**Kick-off: hinge for the airliner entry door**

The door line needs a torque tube assembly: a rigid frame that swings on the fuselage and carries the door on a second upright axis 254 mm away. We need 400 sets a year.

**Fixed interfaces** (heights above the lower bush face)
- Fuselage: seats for two 3/4 in flanged bushes, 12.7 mm long. Their inner faces are 508.9 mm apart and cannot move or open, so the hinge must go in sideways between them.
- Around each bush a boss, 40 mm across, stands 36 mm outward from that face. The frame must swing clear of it.
- Door: two bearings, 39.7 mm bore and 19 mm wide, centred at 190 and 367 mm. 1 1/2-12 UNF nuts outside them set the door's height and are locked by split pins.
- Push rod: 5/16 in rod end, 11.1 mm wide and 22.9 mm across, at 331 mm, 59 mm from the door axis.
- Assist springs: posts on the fuselage axis at 91, 277 and 468 mm, 67° round from the line to the door axis. Each is at least 10 mm across and 14 mm long.
- Hinge covers, top and bottom: two M4 screws each.

**Targets**
- Door weight 600 N and push rod force 1,700 N, each times 1.5, without yielding.
- Swing of at least 120°. The aircraft provides the stops.
- Free play of at most 0.4° each way, both between top and bottom of the frame and from push rod to frame.
- At most 7 kg without bushes, and at most 95 mm beyond either bush face.
- The door must come off with the hinge still in the fuselage.
- Ten openings a day, no greasing. Rain, condensation and de-icing fluid; no standing water inside.
- Inch airframe bolts and self-locking nuts.

**Cost**
Aim for 3,000 euros a set, with special tooling paid back within the first year.

# The design

**What the door asks of the frame**

The push rod gives 1,700 N × 0.059 m = 100 N m about the door axis, so I design for 150 N m. The door's 600 N becomes 900 N, and at 254 mm that is a moment of 229 N m. The bushes, 522 mm apart at their middles, take the moment as a couple of 229 / 0.522 = 440 N sideways, and the lower one also takes the weight.

The push rod is carried by the door. If the arms can't turn on the door shaft, the rod's force turns the door about the shaft instead. So I want a closed rectangle: a body shaft in the bushes, a door shaft, and two arms locked to both.

**Getting a long shaft between fixed bushes**

The body shaft has to pass through both bushes and hold an arm beyond each. That makes it 654.4 mm long, and it has to enter a gap of 508.9 mm. It must shorten by 145.5 mm.

One sliding joint could do that. The two halves need about 101 mm of overlap in service, so the socket would be 247 mm deep in a 33 mm bore, or 7.5 diameters. That is slow to bore true. I split the travel over three joints instead: a spigot at each end and two tubes that nest in the middle. The lower spigot closes by 73 mm, the middle by 69 and the upper spigot by 23, 165 mm in all. The deepest socket is then 170 mm, 5.2 diameters.

The nested fits have 0.04 mm of clearance on diameter and carry the bending. One bolt through each joint carries the torque. An ordinary 0.5 mm bolt clearance would give about 2° each way at one end joint, so I use close-tolerance bolts in finished holes with 0.02 mm of play. At an end joint the tilt is 0.01/15.6 + 0.01/12.05 rad = 0.084°, at the centre 0.065°, and over the whole shaft 0.23° each way.

The three bolts sit at the spring heights, so each also holds a spring post: a hard bushing clamped outside the tube, 11.5 mm across and 16 long at the ends, 13.5 by 19.5 at the centre. An end bolt with a 50.8 mm grip takes 19.6 mm of washers and bushing, which leaves 31.2 mm for the tube.

At 150 N m an end bolt sees 150 / 0.0241 = 6.2 kN at each wall, or 126 MPa in shear. The tube's 3.5 mm wall sees 222 MPa in bearing. If the lower arm passed the whole weight moment into its spigot, the 19 mm journal would bend at 229,000 / 673 = 340 MPa, and the land beyond it at roughly 400.

That calls for hard steel that stands water. I take 420 stainless, tempered at 300 °C to about 44 HRC, below its brittle range. 15-5PH is tougher and resists corrosion better, but costs more. The spigots and tubes are turned, drilled, hardened, ground, jig ground at the bolt holes and passivated.

**Arms that grip without play**

A key or a plain spline on the body shaft would add play at both arms. Each spigot instead ends in a land with two flats, 14.17 mm apart, and the arm's split nose is drawn shut on it by a 1/4-28 bolt. At 6 N m that bolt pulls about 6 / (0.2 × 0.00633) = 4.7 kN. A 10-32 bolt through the far jaw into the land keeps the arm from sliding off. If the clamp slackens, this bolt carries the door at 900 / 18.2 = 49 MPa.

Mass settles the arm material. In aluminium the pair weighs about 0.8 kg. The same shape in steel would weigh 2.2 kg and take the set from about 6 kg to about 7.5. Tooling payback settles the process: two arm forgings would need two sets of dies for 400 of each a year, so I mill the arms from 7075-T7351 plate. T6 yields near 460 MPa and T7351 near 390, but T6 resists stress corrosion less well. The clamps keep the wet arms in tension, and a lower arm that cracked would drop the door.

Pockets from both sides leave an I-section with a 4 mm web and 2.6 mm rims. The covers' M4 screws go into stainless inserts pressed into the web. At the neck, 27 mm wide, one arm alone taking the torque sees 150,000 / 640 = 234 MPa sideways. The weight adds about 101 MPa in the lower arm. Together that is about 335 against a yield near 390; a neck of 23.8 mm would reach 415. The pinch nut's flat ends in the head with a 5 mm radius, since it would notch the neck's rim if it ran on. The arm's head steps outward, so it clears the fuselage boss.

**A door shaft that comes out between the arms**

A one-piece door shaft would be trapped between the arms. I make it a tube between two short hinge pins, joined at each end by a sleeve with four cross bolts. Unbolted, the sleeves slide inward onto the tube, and tube and door leave sideways with the arms still in place.

Each pin has a 27-tooth spline, 17 mm long, in its arm. If one spline took all the torque, its teeth would press at about 22 MPa, which suits aluminium. The lower pin's shoulder passes the weight to its arm. The upper pin can slide in its spline and carries none.

In a sleeve, two bolts share the torque on each side of the joint: 150 / (2 × 0.0349) = 2.15 kN per wall, or 142 MPa bearing in the 2.4 mm wall. Tube, pins and sleeves are zinc-plated 42CrMo4. The tube's 27 mm bore holds it to about 1.7 kg; solid ends and bands would double that. The same pin serves top and bottom.

The forked lever is milled from 7075-T6 and has two cross bolts. From rod to arm the play is 0.055° at the lever, 0.062° at each side of a sleeve and 0.08° in the spline: 0.26° each way.

Holes drilled separately in these pieces would not agree in angle with the splines. They are drilled 0.25 mm small, then reamed through both pieces with the arms seated and the axes parallel. The price is a matched set: a single replacement piece won't fit without reaming.

**Bought parts and water**

Bolts, self-locking nuts, washers and bushes are bought. The bushes are PTFE-lined and run dry. The lower spigot's bore drains through a cross hole at its floor, and the hinge pins are bored through to drain the door tube. Inside the arms the pins leave closed rings above and below each spline. Each ring has a 3 mm drain at its lowest point, out through the arm's end; for the lower ring of the upper arm it is a groove across the arm's inner face. Steel goes into the aluminium wet with sealant, which is kept out of the drains.

**Order of assembly**

1. Push the body shaft together, pass it between the bushes and draw the spigots out into them.
2. Fit the lower end bolt, the centre bolt and the upper end bolt, with their posts.
3. Press two cover inserts into each arm. Fit the lower arm, its land bolt and its pinch bolt.
4. Bolt the lever to the door tube. Add the door's bearings and nuts, the sleeves and the hinge pins, and fit the eight sleeve bolts.
5. Stand the door shaft in the lower arm, lower the upper arm over both shafts and clamp it.

**Check against the brief**

- Sideways entry: met, 165 mm of closing for 145.5 needed.
- Door, push rod, spring and cover interfaces: met. The bands are 39.62 mm for the 39.7 mm bearings and the fork gap is 11.2 mm for the 11.1 mm rod end. The smallest posts are 11.5 by 16 mm against 10 by 14, and each arm has two M4 inserts.
- Swing: met. The frame has no stop of its own, so it turns past the 120° asked, and clears the bosses by 4.7 mm at the worse end.
- Play: not yet shown. At nominal sizes it is 0.23° between the arms and 0.26° from rod to arm, against 0.4°, but 0.034 mm of play at each body shaft bolt would use that up. Limits for the bolt holes and splines must be set.
- Mass: met, about 6 kg against 7: body shaft with bolts 2.2, arms 0.8, door shaft with its fittings 3.
- Reach beyond a bush face: met, 83.8 mm at the lower pin's tip against 95.
- Door removal: met. The tube has 0.5 mm at each end, but the upper pin, loose in its spline, and the lower sleeve have to be held up while the tube comes out.
- Strength at 1.5 times the loads: not met yet, and still to be tested. The sums above hold (the 420 steel yields above 1,000 MPa), but the edge of the land bolt's hole in the arm does not. I estimate 400 MPa there, and 470 at the top of the pinch bolt's scatter, against 390. The jaw must be thicker round that hole; how much has to be worked out together with the pinch torque, and the land bolt and pinch bolt may need longer grips. I also estimate 470 MPa at the hinge pin's notched run-out, so its 42CrMo4 must be ordered quenched and tempered, with a yield near 750; the model names no heat treatment yet.
- Ten openings a day without grease, and corrosion: to be tested. Fatigue in the arms and hinge pins has to be worked out first.
- No standing water: met. The tubes drain, and so do the four rings round the hinge pins, each from its floor.
- Inch hardware: met. The land bolts have no nuts and are self-locking themselves; only the covers' M4 screws are metric, as given.
- Cost: not costed. Plate-milled arms, 420 steel and the common hinge pin serve it. Before release the set must be priced against 3,000 euros, and its special tooling against the first year's 400 sets.

Some weak spots remain. The clamps rely on both arms sharing the torque; 150 N m on one land alone would dent its slot. How play and stiffness divide the torque is still to be calculated; if one arm can get it all, its land and jaws must be longer. The 420 steel needs qualifying for flight, or replacing with 15-5PH. How parallel the axes are rests on the joint reaming, and has to be measured on the first article.

The model below still has the thin jaws. They must be put right before its release.

design.py (build123d, millimetres) builds the pieces and their assembly, and ends with product, the parts list, where each made piece names the folder of its shop programs. Its other words: bodies: what moves as one, the first standing still; joins: how the copies of a body hold; joints: a tree, each at 0 in the pose drawn; order: each copy with the way it comes from, and how far; show: about six seconds of the product at work; stands: false if it is held, hung or bolted down; mounted: what a wall, door or bench holds; part_of: the larger machine; carries: the load of its use; yearly: how many are made in a year; spec: the ratings, loads, sizes and flows of such a product; tolerances: datums, sizes and fits that matter, by piece.

FILE: design.py
"""Hinge of an airliner's entry door: body torque tube, two arms and door torque tube, swinging as one frame."""
import math

from build123d import *


# Frame: heights count from the lower arm's inner face at its door end
SPAN, ARM_GAP, BREAK = 254, 562, 0.4

# Spigots
SHANK_D, FLANGE_D, FLANGE_T, FLANGE_R, TIP_D, TIP_R = 24.09, 27.9, 1.5, 1.6, 11.12, 1.2
JOURNAL_D, JOURNAL_L, JOURNAL_R = 19, 41.2, 0.5  # for a 3/4 in bearing
LAND_D, LAND_W, LAND_R, LAND_H, LAND_ROOT_R = 18.83, 14.17, 4.9, 19, 1  # drive land: two flats, two arcs, four corner radii
SPIGOT_BORE, SINK_D, LEAD_IN = 15, 16.3, 0.8  # blind bore with a 60 degree centre
UPPER_SPIGOT = dict(shank=56, bore=46, tip=14.2, far=90)  # far: the angle at which the land bolt enters
LOWER_SPIGOT = dict(shank=105, bore=94, tip=11.4, far=-90)  # the bore drains into the spare hole
SPARE_D, SPARE_Z = 7.2, 9
LOWER_BOLT_Z, CENTRE_BOLT_Z, UPPER_BOLT_Z, BOLT_EDGE, BOLT_ANGLE = 117.7, 304.1, 494.5, 15.3, -67.07

# Flanged bushes 3/4 x 7/8 x 1/2 in, on which the hinge swings in the fuselage frame
BUSH_BORE, BUSH_D, BUSH_L, BUSH_FLANGE_D, BUSH_FLANGE_T, END_FLOAT = 19.05, 22.2, 12.7, 28.6, 1.6, 0.5

# Body tubes
TUBE_D, SLIDE_D, WIDE_D, STEP_R = 31.2, 32.96, 38.1, 2.4
# Each seat takes its spigot's whole shank: unbolted, the shaft closes by 165 and goes in between the fixed bushes
TUBE_BORE, SEAT_D, SOCKET_D, SOCKET_FLOOR_D, SOCKET_L = 23, 24.13, 33, 31, 170  # bores
LOWER_SEAT_L, UPPER_SEAT_L = LOWER_SPIGOT["shank"], UPPER_SPIGOT["shank"]
LOWER_TUBE_Z, LOWER_NECK_L, LOWER_TUBE_L = LOWER_BOLT_Z - BOLT_EDGE, 100, 222  # upper end
UPPER_TUBE_Z, WIDE_L = 223, 178.6
UPPER_TUBE_L = UPPER_BOLT_Z + BOLT_EDGE - UPPER_TUBE_Z

# Bolts 5/16-24 and 3/8-24 (tightened to 9 N m) and 1/4-28 UNF (6 N m), with their nuts, washers and bushings
END = dict(d=7.92, pitch=25.4 / 24, grip=50.8, thread=11.9, head=(14, 3.8), nut=(12.7, 9.1), washer=14.3, hole=7.94)
CENTRE = dict(d=9.51, pitch=25.4 / 24, grip=61.9, thread=14.7, head=(16.5, 4.6), nut=(14.3, 11.9), washer=15.9, hole=9.53)
PINCH = dict(d=6.33, pitch=25.4 / 28, grip=27, thread=10.8, head=(11, 3.2), nut=(11.1, 8.3), washer=11.9, hole=6.6)
HEAD_WASHER_T, WASHER_T, THIN_WASHER_T, LARGE_WASHER_D = 2, 1.6, 0.8, 41.3
END_BUSHING = dict(d=11.5, bore=8.1, length=16)
CENTRE_BUSHING = dict(d=13.5, bore=9.7, length=19.5)

# Shear bolts 1/4-28 and 5/16-24 UNF, in reamed holes of sleeves and lever
SLEEVE_BOLT = dict(PINCH, grip=41.3, thread=9.4, nut=(11.1, 5.6), hole=6.35)
LEVER_BOLT = dict(END, grip=46, thread=11.1, nut=(12.7, 6.7))

# A 10-32 UNF bolt (3 N m) locks each arm to its land from the far side, with its plain shank in the shear plane
LAND_BOLT = dict(d=4.82, pitch=25.4 / 32, grip=11.1, thread=8.2, head=(8.7, 2.6), washer=9, hole=5)
LAND_SEAT, LAND_SEAT_D, LAND_PLAIN = 12.8, 11, 4.8

# Arms: x from the body axis, z outward from the inner face of the block at the door end
BLOCK_H, BLOCK_END, BLOCK_R, ROOT_OUT, NECK_OUT, FLARE_X = 42, -SPAN - 17, 25, 37.5, 35.4, -49
HEAD_X, HEAD_W, HEAD_IN, HEAD_R, NOSE_X, NOSE_BEVEL = -21.5, 32, 14.4, 9.5, 36.8, 4.5
HEAD_OUT, HEAD_MID = HEAD_IN + LAND_H, HEAD_IN + LAND_H / 2
PLAN = [(BLOCK_END, 7.5), (BLOCK_END + 10, 17.5), (-SPAN, 17.5), (-SPAN + 39, 15),  # (x, half width)
        (FLARE_X - 17, 13.5), (FLARE_X, 13.5), (FLARE_X + 20, HEAD_W / 2), (NOSE_X, HEAD_W / 2)]
UPPER_ARM = dict(block_in=43, block_out=39, root_in=2.7, neck_in=10.6, pocket=(47 - SPAN, -31.5))
LOWER_ARM = dict(block_in=48.5, block_out=45.5, root_in=4.8, neck_in=9.1, pocket=(48 - SPAN, -33))
WEB_T, RIM_T, FLOOR_R = 4, 2.6, 1.5  # the far pocket is like the near one
POCKET_R = 9.5
LINK_D, LINK_X, BOSS_TOP_D, BOSS_H = 14.3, 23.4 - SPAN, 16.8, 2.5
CLAMP_PLAY, CLAMP_CHAMFER, SLIT_W, RELIEF_X, RELIEF_R = 0.06, 0.7, 1.6, 12, 5
PINCH_X, PINCH_TILT, NEAR_SEAT, FAR_SEAT = 23.4, 11, 10.9, 13.9
SCOOP_R, SCOOP_Y, SCOOP_Z = 32, -15, 23.6
GROOVE_R, GROOVE_SLOPE, GROOVE_Y, GROOVE_Z = 10, 11, -8.7, 21

# Cover inserts
INSERT_X, INSERT_Z = (-135.2, -120), 21.3
INSERT_STEPS = [(9.5, 1.6), (7.9, 4.6), (6.35, 7)]  # (diameter, height over the web)
INSERT_HOLE, INSERT_SHANK, INSERT_THREAD = 6.35, 6.4, 4  # knurled press fit and M4 thread

# Sleeves and door tube
SLEEVE_D, SLEEVE_BORE, SLEEVE_L, SLEEVE_Z, SLEEVE_PITCH = 39.7, 34.93, 61, 52, 10.2
UPPER_SIGHT_D, LOWER_SIGHT_D, SIGHT_ANGLE = 4.8, 7.1, -45
DOOR_D, DOOR_BORE, DOOR_GAP = 34.85, 27, 0.5  # bore and gap to the hinge pins
DOOR_Z = SLEEVE_Z + DOOR_GAP / 2
DOOR_L = ARM_GAP - 2 * DOOR_Z
BAND_D, LOWER_BAND, UPPER_BAND, WAIST_D, WAIST_RAMP = 39.62, (208, 229.7), (324.5, 402.4), 36.7, 1.3
COLLAR_D, COLLAR_L, COLLAR_R, NECK_D, NECK_L, COTTER_D, COTTER_EDGE = 38.1, 22.3, 1, 35.3, 3.2, 4, 6.4
COLLAR_PITCH = 25.4 / 12  # 1 1/2-12 UNF for the door's adjusting nuts, thread

# Hinge pins: z outward from the arm's inner face
PIN_D, PIN_R, PIN_GROOVE_D, PIN_GROOVE = 25.4, 2.5, 23.8, (-11.8, -6.5)
PIN_TIP_D, PIN_TIP_HOLE, PIN_TIP_Z = 15.82, 15.88, 57
PIN_BORE, HEAD_BORE_D, HEAD_BORE_L = 8, 16, 26  # the bore runs through and drains the door tube

# Side-fit involute spline of hinge pin and arm
MODULE, TEETH, PRESSURE_ANGLE, BACKLASH, SPLINE_Z, SPLINE_END = 0.8, 27, 25, 0.03, 13, 30
SPLINE_ROOT, SPLINE_TIP, BROACH_MINOR, BROACH_MAJOR = [MODULE * (TEETH + k) for k in (-2.5, 2, -1.5, 2.5)]
RUN_OUT_D, RUN_OUT_R, CLEAR_D, CHIP_ROOM = 19.5, 1.5, 23.8, 3  # room for the hob on the pin, and for the broach at both ends of the arm's teeth

# Drains from those two rings, out through the block's end at each ring's lowest point
DRAIN_D, DRAIN_L = 3, 5.5
UPPER_DRAINS = (0, SPLINE_END + 1.25)  # the first is a groove across the inner face
LOWER_DRAINS = (SPLINE_Z - 1.25, SPLINE_END + CHIP_ROOM - 1.25)

# Lever
LEVER_Z, LEVER_ANGLE, LEVER_L, LEVER_W, LEVER_H, LEVER_R = 357.7, 217.7, 59, 20.4, 21.7, 38
HUB_D, HUB_BORE, HUB_L, HUB_R, LEVER_PITCH = 44.4, 39.7, 50.8, 3, 25.4
EYE_D, FORK_W, FORK_X, CHANNEL_W, LEVER_WEB = 7.94, 11.2, 46.5, 14.7, 4  # for a 5/16 in rod end: ball 11.1 wide, head 22.9 across
CHANNEL_X, CHANNEL_R = 35.5, 17  # the side channels run out in an arc

DATUM = PIN_TIP_Z
PINCH_PLANE = Plane((PINCH_X, 0, HEAD_MID), x_dir=(1, 0, 0), z_dir=Vector(0, -1, 0).rotate(Axis.X, PINCH_TILT))


def across(z, angle):
    """A place on the axis whose z points outward at that angle."""
    return Rot(0, 0, angle) * Pos(0, 0, z) * Rot(0, 90, 0)


def half_section(corners):
    """The face to revolve, from corners (diameter, z) or (diameter, z, fillet or chamfer, size)."""
    with BuildSketch(Plane.XZ) as sketch:
        Polygon(*[(d / 2, z) for d, z, *_ in corners], align=None)
        for d, z, finish, size in (c for c in corners if len(c) > 2):
            finish(sketch.vertices().sort_by_distance((d / 2, z, 0))[0], size)
    return sketch.sketch


def point(d):
    """The length of a 140 degree drill's point."""
    return d / 2 * math.tan(math.radians(20))


def spline_outline(root, tip, backlash=0):
    """Involute teeth between those diameters, the first on +x."""
    pitch_d, angle = MODULE * TEETH, math.radians(PRESSURE_ANGLE)

    def flank(d, side):
        here = math.acos(pitch_d * math.cos(angle) / d)
        half = (math.pi * MODULE / 2 - backlash) / pitch_d + math.tan(angle) - angle - math.tan(here) + here
        return d / 2 * math.cos(half), side * d / 2 * math.sin(half)

    with BuildSketch() as tooth:
        with BuildLine():
            for side in (-1, 1):
                ThreePointArc(*[flank(d, side) for d in (root, pitch_d, tip)])
            ThreePointArc(flank(tip, -1), (tip / 2, 0), flank(tip, 1))
            Polyline(flank(root, -1), (root / 4, 0), flank(root, 1))
        make_face()
    with BuildSketch() as outline:
        Circle(root / 2)
        with PolarLocations(0, TEETH):
            add(tooth.sketch)
    return outline.sketch


def land_outline(play=0):
    with BuildSketch() as land:
        Circle((LAND_D + play) / 2)
        Rectangle(2 * LAND_D, LAND_W + play, mode=Mode.INTERSECT)
        fillet(land.vertices().filter_by(lambda v: abs(v.Y) > 1), LAND_R + play / 2)
    return land.sketch


def spigot_outside(shank, tip, **_):
    """z = 0 is the flange's bearing face."""
    land = JOURNAL_L + LAND_H
    return [(SHANK_D, -shank, chamfer, LEAD_IN), (SHANK_D, -FLANGE_T, fillet, FLANGE_R), (FLANGE_D, -FLANGE_T), (FLANGE_D, 0), (JOURNAL_D, 0, fillet, JOURNAL_R),
            (JOURNAL_D, land), (TIP_D, land, fillet, TIP_R), (TIP_D, land + tip, chamfer, BREAK)]


def make_spigot(sizes, holes):
    shank, top = sizes["shank"], JOURNAL_L + LAND_H + sizes["tip"]
    floor = sizes["bore"] - shank
    sink = (SINK_D - SPIGOT_BORE) / 2 / math.tan(math.radians(30))
    bore = [(0, top), (0, floor + point(SPIGOT_BORE)), (SPIGOT_BORE, floor), (SPIGOT_BORE, sink - shank), (SINK_D, -shank)]
    with BuildPart() as around_land:
        with BuildSketch(Plane.XY.offset(JOURNAL_L)):
            Circle(JOURNAL_D)
            add(land_outline(), mode=Mode.SUBTRACT)
        extrude(amount=LAND_H)
        fillet(around_land.faces().sort_by(Axis.Z)[0].inner_wires()[0].edges(), LAND_ROOT_R)
    with BuildPart() as spigot:
        revolve(half_section(spigot_outside(**sizes) + bore), Axis.Z)
        add(around_land.part, mode=Mode.SUBTRACT)
        with Locations(across(JOURNAL_L + LAND_H / 2, sizes["far"]) * Pos(0, 0, LAND_W / 2)):
            CounterBoreHole(LAND_BOLT["d"] / 2, LAND_BOLT["hole"] / 2, LAND_PLAIN)
        for z, d, angle in holes:
            with Locations(across(z, angle)):
                Hole(d / 2)
    return spigot.part


LOWER_FLANGE_Z, UPPER_FLANGE_Z = JOURNAL_L - HEAD_IN, ARM_GAP + HEAD_IN - JOURNAL_L
UPPER_SPIGOT_HOLES = [(UPPER_BOLT_Z - UPPER_FLANGE_Z, END["hole"], BOLT_ANGLE)]
LOWER_SPIGOT_HOLES = [(LOWER_FLANGE_Z - LOWER_BOLT_Z, END["hole"], -BOLT_ANGLE), (-SPARE_Z, SPARE_D, -BOLT_ANGLE)]


def make_upper_spigot():
    return make_spigot(UPPER_SPIGOT, UPPER_SPIGOT_HOLES)


def make_lower_spigot():
    return make_spigot(LOWER_SPIGOT, LOWER_SPIGOT_HOLES)


def make_tube(corners, holes):
    """A turned piece with holes (z, diameter, angle) right across it."""
    with BuildPart() as tube:
        revolve(half_section(corners), Axis.Z)
        for z, d, angle in holes:
            with Locations(across(z, angle)):
                Hole(d / 2)
    return tube.part


UPPER_TUBE_OUTSIDE = [(WIDE_D, 0, chamfer, BREAK), (WIDE_D, WIDE_L, chamfer, BREAK), (TUBE_D, WIDE_L, fillet, STEP_R), (TUBE_D, UPPER_TUBE_L, chamfer, LEAD_IN)]
UPPER_TUBE_SEAT = [(SEAT_D, UPPER_TUBE_L, chamfer, BREAK), (SEAT_D, UPPER_TUBE_L - UPPER_SEAT_L), (TUBE_BORE, UPPER_TUBE_L - UPPER_SEAT_L - 1)]
UPPER_TUBE_SOCKET = [(TUBE_BORE, SOCKET_L + 2), (SOCKET_FLOOR_D, SOCKET_L + 2), (SOCKET_FLOOR_D, SOCKET_L + 1), (SOCKET_D, SOCKET_L), (SOCKET_D, 0, chamfer, BREAK)]
UPPER_TUBE_HOLES = [(CENTRE_BOLT_Z - UPPER_TUBE_Z, CENTRE["hole"], BOLT_ANGLE), (UPPER_TUBE_L - BOLT_EDGE, END["hole"], BOLT_ANGLE)]


def make_upper_tube():
    return make_tube(UPPER_TUBE_OUTSIDE + UPPER_TUBE_SEAT + UPPER_TUBE_SOCKET, UPPER_TUBE_HOLES)


LOWER_TUBE_OUTSIDE = [(TUBE_D, 0, chamfer, BREAK), (TUBE_D, LOWER_NECK_L, fillet, 0.5), (SLIDE_D, LOWER_NECK_L), (SLIDE_D, LOWER_TUBE_L, chamfer, LEAD_IN)]
LOWER_TUBE_SEAT = [(TUBE_BORE, LOWER_SEAT_L + 1), (SEAT_D, LOWER_SEAT_L), (SEAT_D, 0, chamfer, BREAK)]
LOWER_TUBE_HOLES = [(BOLT_EDGE, END["hole"], BOLT_ANGLE), (CENTRE_BOLT_Z - LOWER_TUBE_Z, CENTRE["hole"], BOLT_ANGLE)]


def make_lower_tube():
    return make_tube(LOWER_TUBE_OUTSIDE + [(TUBE_BORE, LOWER_TUBE_L)] + LOWER_TUBE_SEAT, LOWER_TUBE_HOLES)


def make_ring(d, bore, length):
    with BuildPart() as ring:
        with BuildSketch():
            Circle(d / 2)
            Circle(bore / 2, mode=Mode.SUBTRACT)
        extrude(amount=length)
    return ring.part


def make_end_bushing():
    return make_ring(**END_BUSHING)


def make_centre_bushing():
    return make_ring(**CENTRE_BUSHING)


def blend(radius, step):
    """The length over which an arc leaves a face and rises by the step."""
    return math.sqrt(2 * radius * step - step**2)


def beam_corners(block_in, block_out, root_in, neck_in, **_):
    """Root and neck of the beam's inner face, then neck and root of its outer face."""
    return [(block_in - SPAN + blend(BLOCK_R, root_in), root_in), (HEAD_X - blend(HEAD_R, HEAD_IN - neck_in), neck_in),
            (HEAD_X - blend(HEAD_R, NECK_OUT - HEAD_OUT), NECK_OUT), (block_out - SPAN + blend(BLOCK_R, BLOCK_H - ROOT_OUT), ROOT_OUT)]


def arm_side(arm):
    a, b, c, d = beam_corners(**arm)
    with BuildSketch() as side:
        with BuildLine():
            Polyline((arm["block_out"] - SPAN, BLOCK_H), (BLOCK_END, BLOCK_H), (BLOCK_END, 0), (arm["block_in"] - SPAN, 0))
            RadiusArc((arm["block_in"] - SPAN, 0), a, BLOCK_R)
            Line(a, b)
            RadiusArc(b, (HEAD_X, HEAD_IN), HEAD_R)
            Polyline((HEAD_X, HEAD_IN), (NOSE_X, HEAD_IN), (NOSE_X, HEAD_MID), (NOSE_X - NOSE_BEVEL, HEAD_OUT), (HEAD_X, HEAD_OUT))
            RadiusArc((HEAD_X, HEAD_OUT), c, HEAD_R)
            Line(c, d)
            RadiusArc(d, (arm["block_out"] - SPAN, BLOCK_H), BLOCK_R)
        make_face()
    return side.sketch


def arm_pocket(arm):
    a, b, c, d = beam_corners(**arm)
    x0, x1 = arm["pocket"]

    def on(p, q, x, rim):
        return x, p[1] + (q[1] - p[1]) * (x - p[0]) / (q[0] - p[0]) + rim

    with BuildSketch() as pocket:
        Polygon(on(a, b, x0, RIM_T), on(a, b, x1, RIM_T), on(c, d, x1, -RIM_T), on(c, d, x0, -RIM_T), align=None)
        fillet(pocket.vertices(), POCKET_R)
    return pocket.sketch


def make_arm(arm, drains):
    with BuildPart() as pocket:
        with BuildSketch(Plane.XZ.offset(WEB_T / 2)):
            add(arm_pocket(arm))
        extrude(amount=HEAD_W)
        fillet(pocket.faces().sort_by(Axis.Y)[-1].edges(), FLOOR_R)
        mirror(about=Plane.XZ)
    with BuildPart() as part:
        with BuildSketch(Plane.XZ):
            add(arm_side(arm))
        extrude(amount=HEAD_W, both=True)
        with BuildSketch():
            Polygon(*[(x, -y) for x, y in PLAN], *PLAN[::-1], align=None)
        extrude(amount=BLOCK_H, mode=Mode.INTERSECT)
        add(pocket.part, mode=Mode.SUBTRACT)
        # Thrust boss, splined socket, drains and link hole at the door end
        with Locations((-SPAN, 0, BLOCK_H)):
            Cone(PIN_D / 2, BOSS_TOP_D / 2, BOSS_H, align=(Align.CENTER, Align.CENTER, Align.MIN))
            Hole(PIN_TIP_HOLE / 2)
        with BuildSketch(), Locations((-SPAN, 0)):
            add(spline_outline(BROACH_MINOR, BROACH_MAJOR))
        extrude(amount=SPLINE_END, mode=Mode.SUBTRACT)
        for z, depth in ((0, SPLINE_Z), (SPLINE_END, CHIP_ROOM)):
            with Locations((-SPAN, 0, z + depth / 2)):
                Cylinder(CLEAR_D / 2, depth, mode=Mode.SUBTRACT)
        with Locations(*[(BLOCK_END, 0, z) for z in drains]):
            Cylinder(DRAIN_D / 2, 2 * DRAIN_L, rotation=(0, 90, 0), mode=Mode.SUBTRACT)
        with Locations((LINK_X, 0)):
            Hole(LINK_D / 2)
        # Split clamp, with both bolt seats square to the tilted pinch bolt
        extrude(land_outline(CLAMP_PLAY), BLOCK_H, mode=Mode.SUBTRACT)
        chamfer(part.edges(Select.LAST).filter_by(Plane.XY), CLAMP_CHAMFER)
        with BuildSketch():
            Rectangle(NOSE_X, SLIT_W, align=(Align.MIN, Align.CENTER))
        extrude(amount=BLOCK_H, mode=Mode.SUBTRACT)
        with BuildSketch(PINCH_PLANE * Plane.XZ.location):
            with Locations((RELIEF_X - PINCH_X, NEAR_SEAT)):
                RectangleRounded(NOSE_X, HEAD_W, RELIEF_R, align=Align.MIN)
            with Locations((FLARE_X + 20 - PINCH_X, -FAR_SEAT)):  # clear of the neck
                RectangleRounded(SPAN, HEAD_W, RELIEF_R, align=(Align.MIN, Align.MAX))
        extrude(amount=LAND_H, both=True, mode=Mode.SUBTRACT)
        with Locations(PINCH_PLANE):
            Hole(PINCH["hole"] / 2)
        with Locations(across(HEAD_MID, 90) * Pos(0, 0, HEAD_W / 2)):
            CounterBoreHole(LAND_BOLT["hole"] / 2, LAND_SEAT_D / 2, HEAD_W / 2 - LAND_SEAT, HEAD_W / 2)
        with Locations(Plane.XZ), Locations(*[(x, INSERT_Z) for x in INSERT_X]):
            Hole(INSERT_HOLE / 2)
    return part.part


def make_upper_arm():
    return make_arm(UPPER_ARM, UPPER_DRAINS)


def make_lower_arm():
    """The other hand, with two clearance scoops in the near side of its block."""
    end = LOWER_ARM["pocket"][0]
    with BuildPart() as part:
        add(make_arm(LOWER_ARM, LOWER_DRAINS))
        with Locations((-SPAN, SCOOP_Y - SCOOP_R, SCOOP_Z)):
            Cylinder(SCOOP_R, 2 * (end + SPAN), rotation=(0, 90, 0), mode=Mode.SUBTRACT)
        with Locations(Pos(end, GROOVE_Y, GROOVE_Z) * Rot(0, 0, GROOVE_SLOPE) * Pos(0, -GROOVE_R, 0) * Rot(0, -90, 0)):
            Cylinder(GROOVE_R, end + SPAN, align=(Align.CENTER, Align.CENTER, Align.MIN), mode=Mode.SUBTRACT)
            Sphere(GROOVE_R, mode=Mode.SUBTRACT)
    return mirror(part.part, Plane.XY)


INSERT_TOP = INSERT_STEPS[-1][1]
INSERT_SHANK_END = [(INSERT_SHANK, -WEB_T, chamfer, BREAK), (INSERT_SHANK, 0), (INSERT_STEPS[0][0], 0)]
INSERT_NOSE = [INSERT_STEPS[0], *[(d, z) for (_, low), (d, high) in zip(INSERT_STEPS, INSERT_STEPS[1:]) for z in (low, high)]]


def make_cover_insert():
    return make_tube(INSERT_SHANK_END + INSERT_NOSE + [(INSERT_THREAD, INSERT_TOP), (INSERT_THREAD, -WEB_T)], [])

def sleeve_bolts(side):
    """(z, angle) of the four cross bolts about the middle of the upper (1) or lower (-1) sleeve, from the tube outward."""
    return [(side * k * SLEEVE_PITCH, angle) for k, angle in ((-2, 0), (-1, -90), (1, 0), (2, -90))]


SLEEVE_OUTSIDE = [(SLEEVE_D, -SLEEVE_L / 2, chamfer, BREAK), (SLEEVE_D, SLEEVE_L / 2, chamfer, BREAK)]
SLEEVE_INSIDE = [(SLEEVE_BORE, SLEEVE_L / 2, chamfer, BREAK), (SLEEVE_BORE, -SLEEVE_L / 2, chamfer, BREAK)]
UPPER_SLEEVE_HOLES = [(z, SLEEVE_BOLT["hole"], angle) for z, angle in sleeve_bolts(1)] + [(0, UPPER_SIGHT_D, SIGHT_ANGLE)]
LOWER_SLEEVE_HOLES = [(z, SLEEVE_BOLT["hole"], angle) for z, angle in sleeve_bolts(-1)] + [(0, LOWER_SIGHT_D, SIGHT_ANGLE)]


def make_upper_sleeve():
    return make_tube(SLEEVE_OUTSIDE + SLEEVE_INSIDE, UPPER_SLEEVE_HOLES)

def make_lower_sleeve():
    return make_tube(SLEEVE_OUTSIDE + SLEEVE_INSIDE, LOWER_SLEEVE_HOLES)


def collar(z, way):
    """From a bearing band's end outward: relief, collar and the tube's plain end."""
    start, end = z + way * NECK_L, z + way * (NECK_L + COLLAR_L)
    return [(BAND_D, z), (NECK_D, z), (NECK_D, start), (COLLAR_D, start), (COLLAR_D, end), (DOOR_D, end, fillet, COLLAR_R)]


WAIST = [(BAND_D, LOWER_BAND[1]), (WAIST_D, LOWER_BAND[1] + WAIST_RAMP), (WAIST_D, UPPER_BAND[0] - WAIST_RAMP), (BAND_D, UPPER_BAND[0])]
DOOR_OUTSIDE = [(DOOR_D, DOOR_Z, chamfer, BREAK), *collar(LOWER_BAND[0], -1)[::-1], *WAIST, *collar(UPPER_BAND[1], 1), (DOOR_D, DOOR_Z + DOOR_L, chamfer, BREAK)]
SLEEVE_BOLTS = [(middle + z, angle) for middle, side in ((SLEEVE_Z, -1), (ARM_GAP - SLEEVE_Z, 1)) for z, angle in sleeve_bolts(side)]
LEVER_BOLTS = [(LEVER_Z + k * LEVER_PITCH / 2, LEVER_ANGLE + 90) for k in (-1, 1)]
COTTER_Z = NECK_L + COLLAR_L - COTTER_EDGE
DOOR_HOLES = [*[(z, SLEEVE_BOLT["hole"], angle) for z, angle in SLEEVE_BOLTS if DOOR_Z < z < DOOR_Z + DOOR_L], *[(z, LEVER_BOLT["hole"], angle) for z, angle in LEVER_BOLTS],
              (LOWER_BAND[0] - COTTER_Z, COTTER_D, 0), (UPPER_BAND[1] + COTTER_Z, COTTER_D, 0)]


def make_door_tube():
    return make_tube(DOOR_OUTSIDE + [(DOOR_BORE, DOOR_Z + DOOR_L), (DOOR_BORE, DOOR_Z)], DOOR_HOLES)


PIN_END, PIN_SHOULDER = DOOR_GAP / 2 - SLEEVE_Z, SLEEVE_L / 2 - SLEEVE_Z
PIN_HEAD = [(DOOR_D, PIN_END, chamfer, BREAK), (DOOR_D, PIN_SHOULDER, chamfer, BREAK), (PIN_D, PIN_SHOULDER, fillet, PIN_R)]
PIN_NECK = [(PIN_D, PIN_GROOVE[0]), (PIN_GROOVE_D, PIN_GROOVE[0]), (PIN_GROOVE_D, PIN_GROOVE[1]), (PIN_D, PIN_GROOVE[1]), (PIN_D, 0),
            (RUN_OUT_D, 0, fillet, RUN_OUT_R), (RUN_OUT_D, SPLINE_Z, fillet, RUN_OUT_R), (SPLINE_TIP, SPLINE_Z)]
PIN_NOSE = [(SPLINE_TIP, SPLINE_END, chamfer, LEAD_IN), (PIN_TIP_D, SPLINE_END, fillet, RUN_OUT_R), (PIN_TIP_D, PIN_TIP_Z, chamfer, BREAK)]
PIN_INSIDE = [(PIN_BORE, PIN_TIP_Z), (PIN_BORE, PIN_END + HEAD_BORE_L + point(HEAD_BORE_D - PIN_BORE)), (HEAD_BORE_D, PIN_END + HEAD_BORE_L), (HEAD_BORE_D, PIN_END)]
PIN_HOLES = [(z - SLEEVE_Z, SLEEVE_BOLT["hole"], angle) for z, angle in sleeve_bolts(1) if z > 0]


def make_hinge_pin():
    with BuildPart() as pin:
        add(make_tube(PIN_HEAD + PIN_NECK + PIN_NOSE + PIN_INSIDE, PIN_HOLES))
        with BuildSketch(Plane.XY.offset(SPLINE_Z - RUN_OUT_R)):
            Circle(PIN_D)
            add(spline_outline(SPLINE_ROOT, SPLINE_TIP + 0.1, BACKLASH), mode=Mode.SUBTRACT)
        extrude(amount=SPLINE_END, mode=Mode.SUBTRACT)
    return pin.part


def lever_plan(width, radius):
    """The hub with a round-ended arm of that width, blended in."""
    with BuildSketch() as plan:
        Circle(HUB_D / 2)
        SlotCenterPoint((LEVER_L / 2, 0), (LEVER_L, 0), width)
        fillet(plan.vertices().filter_by(lambda v: 0 < v.X < HUB_D / 2 and abs(v.Y) > 1), radius)
    return plan.sketch


def lever_core():
    """What stays where the side channels are widest: hub, web and the fork's lugs."""
    with BuildSketch() as core:
        with Locations((CHANNEL_X, 0)):
            Rectangle(LEVER_L, LEVER_W + 2, align=(Align.MIN, Align.CENTER))
            with GridLocations(0, LEVER_WEB + 2 * CHANNEL_R, 1, 2):
                Circle(CHANNEL_R, mode=Mode.SUBTRACT)
        add(lever_plan(LEVER_WEB, CHANNEL_R))
    return core.sketch


def make_lever():
    reach, top = 2 * (LEVER_L + LEVER_W), LEVER_H / 2
    with BuildPart() as lever:
        revolve(half_section([(0, -HUB_L / 2), (HUB_D, -HUB_L / 2), (HUB_D, -top, fillet, HUB_R), (reach, -top),
                              (reach, top), (HUB_D, top, fillet, HUB_R), (HUB_D, HUB_L / 2), (0, HUB_L / 2)]), Axis.Z)
        extrude(lever_plan(LEVER_W, LEVER_R), HUB_L, both=True, mode=Mode.INTERSECT)
        for core, width in ((lever_core(), CHANNEL_W), (lever_plan(LEVER_WEB, CHANNEL_R), FORK_W)):
            with BuildSketch():
                Circle(reach)
                add(core, mode=Mode.SUBTRACT)
            extrude(amount=width / 2, both=True, mode=Mode.SUBTRACT)
        with Locations((FORK_X, 0, 0)):
            Box(reach, reach, FORK_W, align=(Align.MIN, Align.CENTER, Align.CENTER), mode=Mode.SUBTRACT)
        Hole(HUB_BORE / 2)
        with Locations((LEVER_L, 0)):
            Hole(EYE_D / 2)
        with Locations(*[across(z - LEVER_Z, 90) for z, _ in LEVER_BOLTS]):
            Hole(LEVER_BOLT["hole"] / 2)
    return lever.part


def make_bolt(d, grip, thread, head, **_):
    with BuildPart() as bolt:
        revolve(half_section([(0, -grip - thread), (d, -grip - thread, chamfer, 0.8), (d, 0), (head[0], 0), (head[0], head[1], fillet, 1.5), (0, head[1])]), Axis.Z)
        with Locations((0, 0, head[1])):
            Box(d, d / 5, head[1], mode=Mode.SUBTRACT)
    return bolt.part


def make_nut(d, nut, **_):
    flats, height = nut
    with BuildPart() as part:
        with BuildSketch():
            RegularPolygon(flats / 2, 6, major_radius=False)
        extrude(amount=0.7 * height)
        Cylinder(0.45 * flats, height, align=(Align.CENTER, Align.CENTER, Align.MIN))
        Hole(d / 2)
    return part.part


def make_washer(bolt, thickness, d=None):
    return make_ring(d or bolt["washer"], bolt["d"] + 0.4, thickness)


def make_saddle_washer(bolt, tube):
    """It lies on a tube of that diameter along x."""
    with BuildPart() as washer:
        add(make_washer(bolt, tube / 2 + WASHER_T))
        Cylinder(tube / 2, tube, rotation=(0, 90, 0), mode=Mode.SUBTRACT)
    return washer.part


def make_bush():
    return make_tube([(BUSH_BORE, 0, chamfer, 0.6), (BUSH_FLANGE_D, 0), (BUSH_FLANGE_D, BUSH_FLANGE_T),
                      (BUSH_D, BUSH_FLANGE_T), (BUSH_D, BUSH_L), (BUSH_BORE, BUSH_L)], [])


if __name__ == "__main__":
    body, door = Pos(0, 0, DATUM), Pos(-SPAN, 0, DATUM)
    upper, flip = Pos(0, 0, ARM_GAP), Rot(180, 0, 0)
    ends = [body * across(z, BOLT_ANGLE) for z in (LOWER_BOLT_Z, UPPER_BOLT_Z)]
    centre = body * across(CENTRE_BOLT_Z, BOLT_ANGLE + 180)
    pinches = [body * Pos(PINCH_X, 0, z) * Rot(90 + tilt, 0, 0) for z, tilt in ((-HEAD_MID, -PINCH_TILT), (ARM_GAP + HEAD_MID, PINCH_TILT))]
    lands = [body * across(z, 90) for z in (-HEAD_MID, ARM_GAP + HEAD_MID)]
    sleeves, hubs = [[door * across(*at) for at in bolts] for bolts in (SLEEVE_BOLTS, LEVER_BOLTS)]
    inserts = [body * Pos(x, -WEB_T / 2, z) * Rot(90, 0, 0) for z in (-INSERT_Z, ARM_GAP + INSERT_Z) for x in INSERT_X]
    end_stack, centre_stack = TUBE_D / 2 + END_BUSHING["length"], WIDE_D / 2 + CENTRE_BUSHING["length"]

    def out(distance):
        return Pos(0, 0, distance)

    hinge_pin, insert, end_bushing = make_hinge_pin(), make_cover_insert(), make_end_bushing()
    sleeve_bolt, sleeve_washer, sleeve_nut = make_bolt(**SLEEVE_BOLT), make_saddle_washer(SLEEVE_BOLT, SLEEVE_D), make_nut(**SLEEVE_BOLT)
    assembly = Compound(children=[
        body * out(LOWER_FLANGE_Z) * flip * make_lower_spigot(),  # Lower spigot-1
        body * out(LOWER_TUBE_Z) * make_lower_tube(),  # Lower tube-1
        body * out(UPPER_TUBE_Z) * make_upper_tube(),  # Upper tube-1
        body * out(UPPER_FLANGE_Z) * make_upper_spigot(),  # Upper spigot-1
        *[at * out(TUBE_D / 2 + HEAD_WASHER_T) * make_bolt(**END) for at in ends],  # End bolt
        *[at * out(TUBE_D / 2) * make_washer(END, HEAD_WASHER_T) for at in ends],  # End head washer
        *[at * flip * out(TUBE_D / 2) * end_bushing for at in ends],  # End bushing
        *[at * flip * out(end_stack) * make_washer(END, WASHER_T) for at in ends],  # End washer
        *[at * flip * out(end_stack + WASHER_T) * make_washer(END, THIN_WASHER_T) for at in ends],  # Thin washer
        *[at * flip * out(end_stack + WASHER_T + THIN_WASHER_T) * make_nut(**END) for at in ends],  # End nut
        centre * out(centre_stack + WASHER_T + HEAD_WASHER_T) * make_bolt(**CENTRE),  # Centre bolt-1
        centre * out(centre_stack + WASHER_T) * make_washer(CENTRE, HEAD_WASHER_T),  # Centre head washer-1
        centre * out(centre_stack) * make_washer(CENTRE, WASHER_T, LARGE_WASHER_D),  # Large washer-1
        centre * out(WIDE_D / 2) * make_centre_bushing(),  # Centre bushing-1
        centre * flip * out(WIDE_D / 2) * make_washer(CENTRE, WASHER_T),  # Centre washer-1
        centre * flip * out(WIDE_D / 2 + WASHER_T) * make_nut(**CENTRE),  # Centre nut-1
        *[body * at * make_bush() for at in (out(LOWER_FLANGE_Z) * flip, out(UPPER_FLANGE_Z + END_FLOAT))],  # Bearing bush
        body * make_lower_arm(),  # Lower arm-1
        body * upper * make_upper_arm(),  # Upper arm-1
        *[at * insert for at in inserts],  # Cover insert
        *[at * out(NEAR_SEAT + WASHER_T) * make_bolt(**PINCH) for at in pinches],  # Pinch bolt
        *[at * seat * make_washer(PINCH, WASHER_T) for at in pinches for seat in (out(NEAR_SEAT), flip * out(FAR_SEAT))],  # Pinch washer
        *[at * flip * out(FAR_SEAT + WASHER_T) * make_nut(**PINCH) for at in pinches],  # Pinch nut
        *[at * out(LAND_SEAT + WASHER_T) * make_bolt(**LAND_BOLT) for at in lands],  # Land bolt
        *[at * out(LAND_SEAT) * make_washer(LAND_BOLT, WASHER_T) for at in lands],  # Land washer
        door * make_door_tube(),  # Door tube-1
        door * out(LEVER_Z) * Rot(0, 0, LEVER_ANGLE) * make_lever(),  # Lever-1
        door * out(SLEEVE_Z) * make_lower_sleeve(),  # Lower sleeve-1
        door * out(ARM_GAP - SLEEVE_Z) * make_upper_sleeve(),  # Upper sleeve-1
        *[door * at * hinge_pin for at in (flip, upper)],  # Hinge pin
        *[at * out(SLEEVE_D / 2 + WASHER_T) * sleeve_bolt for at in sleeves],  # Sleeve bolt
        *[at * side * sleeve_washer for at in sleeves for side in (Pos(), flip)],  # Sleeve washer
        *[at * flip * out(SLEEVE_D / 2 + WASHER_T) * sleeve_nut for at in sleeves],  # Sleeve nut
        *[at * out(HUB_D / 2 + WASHER_T) * make_bolt(**LEVER_BOLT) for at in hubs],  # Lever bolt
        *[at * side * make_saddle_washer(LEVER_BOLT, HUB_D) for at in hubs for side in (Pos(), flip)],  # Lever washer
        *[at * flip * out(HUB_D / 2 + WASHER_T) * make_nut(**LEVER_BOLT) for at in hubs],  # Lever nut
    ])


def made(folder, material, finish):
    return {"folder": folder, "material": material, "finish": finish}


def bought(name, **more):
    return {"bought": name, "material": "stainless steel A286", "finish": "stainless steel", **more}


def bolt(name, b):
    return bought(name, threads=[{"male": True, "d": b["d"], "pitch": b["pitch"], "from": [0, 0, -b["grip"]], "to": [0, 0, -b["grip"] - b["thread"]]}])


def nut(name, b):
    return bought(name, threads=[{"male": False, "d": b["d"], "pitch": b["pitch"], "from": [0, 0, 0], "to": [0, 0, b["nut"][1]]}])


def radial(angle, sign=1):
    return [sign * math.cos(math.radians(angle)), sign * math.sin(math.radians(angle)), 0]


def put(copies, way, travel):
    return {"put": copies.split(", "), "from": list(way), "travel": travel}


def end_stack_steps(n):
    return [put(f"End head washer-{n}", NEAR, 10), put(f"End bolt-{n}", NEAR, 70), *[put(f"{piece}-{n}", FAR, 35) for piece in ("End bushing", "End washer", "Thin washer", "End nut")]]


def bolt_steps(kind, n, way):
    way = Vector(way)
    return [put(f"{kind} washer-{2 * n - 1}", way, 15), put(f"{kind} bolt-{n}", way, 60), put(f"{kind} washer-{2 * n}", -way, 15), put(f"{kind} nut-{n}", -way, 15)]


def clamp_steps(n, side):
    return [put(f"Land washer-{n}", radial(90), 10), put(f"Land bolt-{n}", radial(90), 25), *bolt_steps("Pinch", n, Vector(0, -1, 0).rotate(Axis.X, side * PINCH_TILT))]


UP, DOWN, NEAR, FAR = (0, 0, 1), (0, 0, -1), radial(BOLT_ANGLE), radial(BOLT_ANGLE, -1)
HARD = "stainless steel 420"
LIGHT, ARM_PLATE = "aluminium 7075-T6", "aluminium 7075-T7351"
ALLOY, STAINLESS = "alloy steel 42CrMo4", "stainless steel 303"
CLOSED = {"Lower spigot-1": [0, 0, 73], "Lower tube-1": [0, 0, 4], "Upper tube-1": [0, 0, -58], "Upper spigot-1": [0, 0, -76]}  # the body shaft, pushed together
BUSHES = ["Bearing bush-1", "Bearing bush-2"]
PUSH, HUB = 1700, Vector(-SPAN, 0, DATUM + LEVER_Z)
ORDER = [
    put("Lower spigot-1", UP, 10), put("Lower tube-1", UP, 35), put("Upper tube-1", UP, 110), put("Upper spigot-1", UP, 35),
    # Closed up, the shaft passes sideways between both bushes at their fixed distance, and is then drawn out into them
    {**put(", ".join(BUSHES), radial(90), 40), "aside": CLOSED},
    *end_stack_steps(1),
    put("Centre bushing-1", FAR, 10), put("Large washer-1", FAR, 10), put("Centre head washer-1", FAR, 10), put("Centre bolt-1", FAR, 80),
    put("Centre washer-1", NEAR, 20), put("Centre nut-1", NEAR, 20),
    *end_stack_steps(2),
    {"group": "lower arm", "steps": [put("Lower arm-1", UP, 10), put("Cover insert-1, Cover insert-2", (0, -1, 0), 20)]},
    put("@lower arm", DOWN, 40),
    *clamp_steps(1, -1),
    {"group": "door shaft", "steps": [
        put("Door tube-1", UP, 10), put("Lever-1", UP, 185),
        *[step for n, (_, angle) in enumerate(LEVER_BOLTS, 1) for step in bolt_steps("Lever", n, radial(angle))],
        put("Lower sleeve-1", DOWN, 35), put("Upper sleeve-1", UP, 35), put("Hinge pin-1", DOWN, 35), put("Hinge pin-2", UP, 35),
        *[step for n, (_, angle) in enumerate(SLEEVE_BOLTS, 1) for step in bolt_steps("Sleeve", n, radial(angle))]]},
    put("@door shaft", UP, 60),
    {"group": "upper arm", "steps": [put("Upper arm-1", UP, 10), put("Cover insert-3, Cover insert-4", (0, -1, 0), 20)]},
    put("@upper arm", UP, 60),
    *clamp_steps(2, 1),
]
FRAME = [copy for step in ORDER for inner in step.get("steps", [step]) for copy in inner["put"] if copy[0] != "@" and copy not in BUSHES]

SPIGOT_LIMITS = {"features": [{"at": [SHANK_D / 2, 0, -JOURNAL_L / 2], "size": [-0.01, 0.01]},
                              {"at": [JOURNAL_D / 2, 0, JOURNAL_L / 2], "size": [-0.005, 0.019]},
                              {"at": [TIP_D / 2, 0, JOURNAL_L + LAND_H + TIP_D / 2], "size": [-0.005, 0.015]}]}
# A matched set: the door shaft's bolt holes are drilled small in each piece, then reamed through both, with the arms seated and the axes parallel
MATCHED = [["Lever", "Door tube"], *[[sleeve, inner] for sleeve in ("Lower sleeve", "Upper sleeve") for inner in ("Door tube", "Hinge pin")]]

product = {
    "name": "Aircraft door torque tube assembly",
    "yearly": 400,
    "pieces": {
        "Lower spigot": made("lower_spigot", HARD, "stainless steel"),
        "Upper spigot": made("upper_spigot", HARD, "stainless steel"),
        "Lower tube": made("lower_tube", HARD, "stainless steel"),
        "Upper tube": made("upper_tube", HARD, "stainless steel"),
        "End bushing": made("end_bushing", HARD, "stainless steel"),
        "Centre bushing": made("centre_bushing", HARD, "stainless steel"),
        "Lower arm": made("lower_arm", ARM_PLATE, "light grey paint"),
        "Upper arm": made("upper_arm", ARM_PLATE, "light grey paint"),
        "Cover insert": made("cover_insert", STAINLESS, "stainless steel"),
        "Door tube": made("door_tube", ALLOY, "zinc steel"),
        "Lever": made("lever", LIGHT, "light grey paint"),
        "Lower sleeve": made("lower_sleeve", ALLOY, "zinc steel"),
        "Upper sleeve": made("upper_sleeve", ALLOY, "zinc steel"),
        "Hinge pin": made("hinge_pin", ALLOY, "zinc steel"),
        "Bearing bush": bought("PTFE-lined flanged bush 3/4 in x 1/2 in", material="mild steel strip with sintered bronze and PTFE lining", finish="tin-plated steel"),
        "End bolt": bolt("close-tolerance pan head bolt 5/16-24 UNF, grip 2 in", END),
        "Centre bolt": bolt("close-tolerance pan head bolt 3/8-24 UNF, grip 2 7/16 in", CENTRE),
        "Pinch bolt": bolt("close-tolerance pan head bolt 1/4-28 UNF, grip 1 1/16 in", PINCH),
        "End nut": nut("self-locking hexagon nut MS21045 5/16-24 UNF", END),
        "Centre nut": nut("self-locking hexagon nut MS21045 3/8-24 UNF", CENTRE),
        "Pinch nut": nut("self-locking hexagon nut MS21045 1/4-28 UNF", PINCH),
        "End head washer": bought("head washer 5/16 in, 0.078 thick"),  # its bore is countersunk for the fillet under the head
        "End washer": bought("washer NAS1149 5/16 in, 0.063 thick"),
        "Thin washer": bought("washer NAS1149 5/16 in, 0.032 thick"),
        "Centre head washer": bought("head washer 3/8 in, 0.078 thick"),  # likewise countersunk
        "Large washer": bought("large washer AN970 3/8 in", material="mild steel S235", finish="zinc steel"),
        "Centre washer": bought("washer NAS1149 3/8 in, 0.063 thick"),
        "Pinch washer": bought("small washer 1/4 in, 0.468 across, 0.063 thick"),
        "Land bolt": bolt("self-locking pan head bolt 10-32 UNF, grip 7/16 in", LAND_BOLT),
        "Land washer": bought("small washer NAS620 No. 10, 0.063 thick"),
        "Sleeve bolt": bolt("close-tolerance pan head bolt 1/4-28 UNF, grip 1 5/8 in", SLEEVE_BOLT),
        "Sleeve washer": bought("saddle washer 1/4 in for 1 9/16 in tube"),
        "Sleeve nut": nut("low self-locking hexagon nut MS21083 1/4-28 UNF", SLEEVE_BOLT),
        "Lever bolt": bolt("close-tolerance pan head bolt 5/16-24 UNF, grip 1 13/16 in", LEVER_BOLT),
        "Lever washer": bought("saddle washer 5/16 in for 1 3/4 in tube"),
        "Lever nut": nut("low self-locking hexagon nut MS21083 5/16-24 UNF", LEVER_BOLT),
    },
    "bodies": {"fuselage": BUSHES, "frame": FRAME},
    "joins": [
        ["Lower arm-1", "Lower spigot-1", "clamp"], ["Upper arm-1", "Upper spigot-1", "clamp"],
        *[[f"Cover insert-{n}", "Lower arm-1" if n < 3 else "Upper arm-1", "press"] for n in range(1, 5)],
    ],
    # On the aircraft the door's guide arm and hold-open lock end the swing at about 135 degrees, and the door
    # turns on the door tube's bands; without them the frame turns all round
    "joints": [{"name": "swing", "type": "hinge", "on": "fuselage", "moves": "frame", "at": [0, 0, DATUM], "axis": UP}],
    "order": ORDER,
    "tolerances": {"Lower spigot": SPIGOT_LIMITS, "Upper spigot": SPIGOT_LIMITS, "together": MATCHED},
    "show": [{"move": {"swing": 135}, "seconds": 3}, {"move": {"swing": 0}, "seconds": 3}],
    "stands": False,
    "mounted": BUSHES,
    "carries": [{"on": ["Door tube-1"], "newtons": 600}],  # the door's weight
    # The door carries the push rod, and its bearings return that force to the tube: a couple of 100 N m
    "spec": {"loads": [{"on": "Lever-1", "newtons": PUSH, "way": radial(LEVER_ANGLE + 90), "at": HUB + Vector(radial(LEVER_ANGLE)) * LEVER_L},
                       {"on": "Door tube-1", "newtons": PUSH, "way": radial(LEVER_ANGLE - 90), "at": HUB}]},
    "part_of": "airliner entry door and its fuselage frame",
}
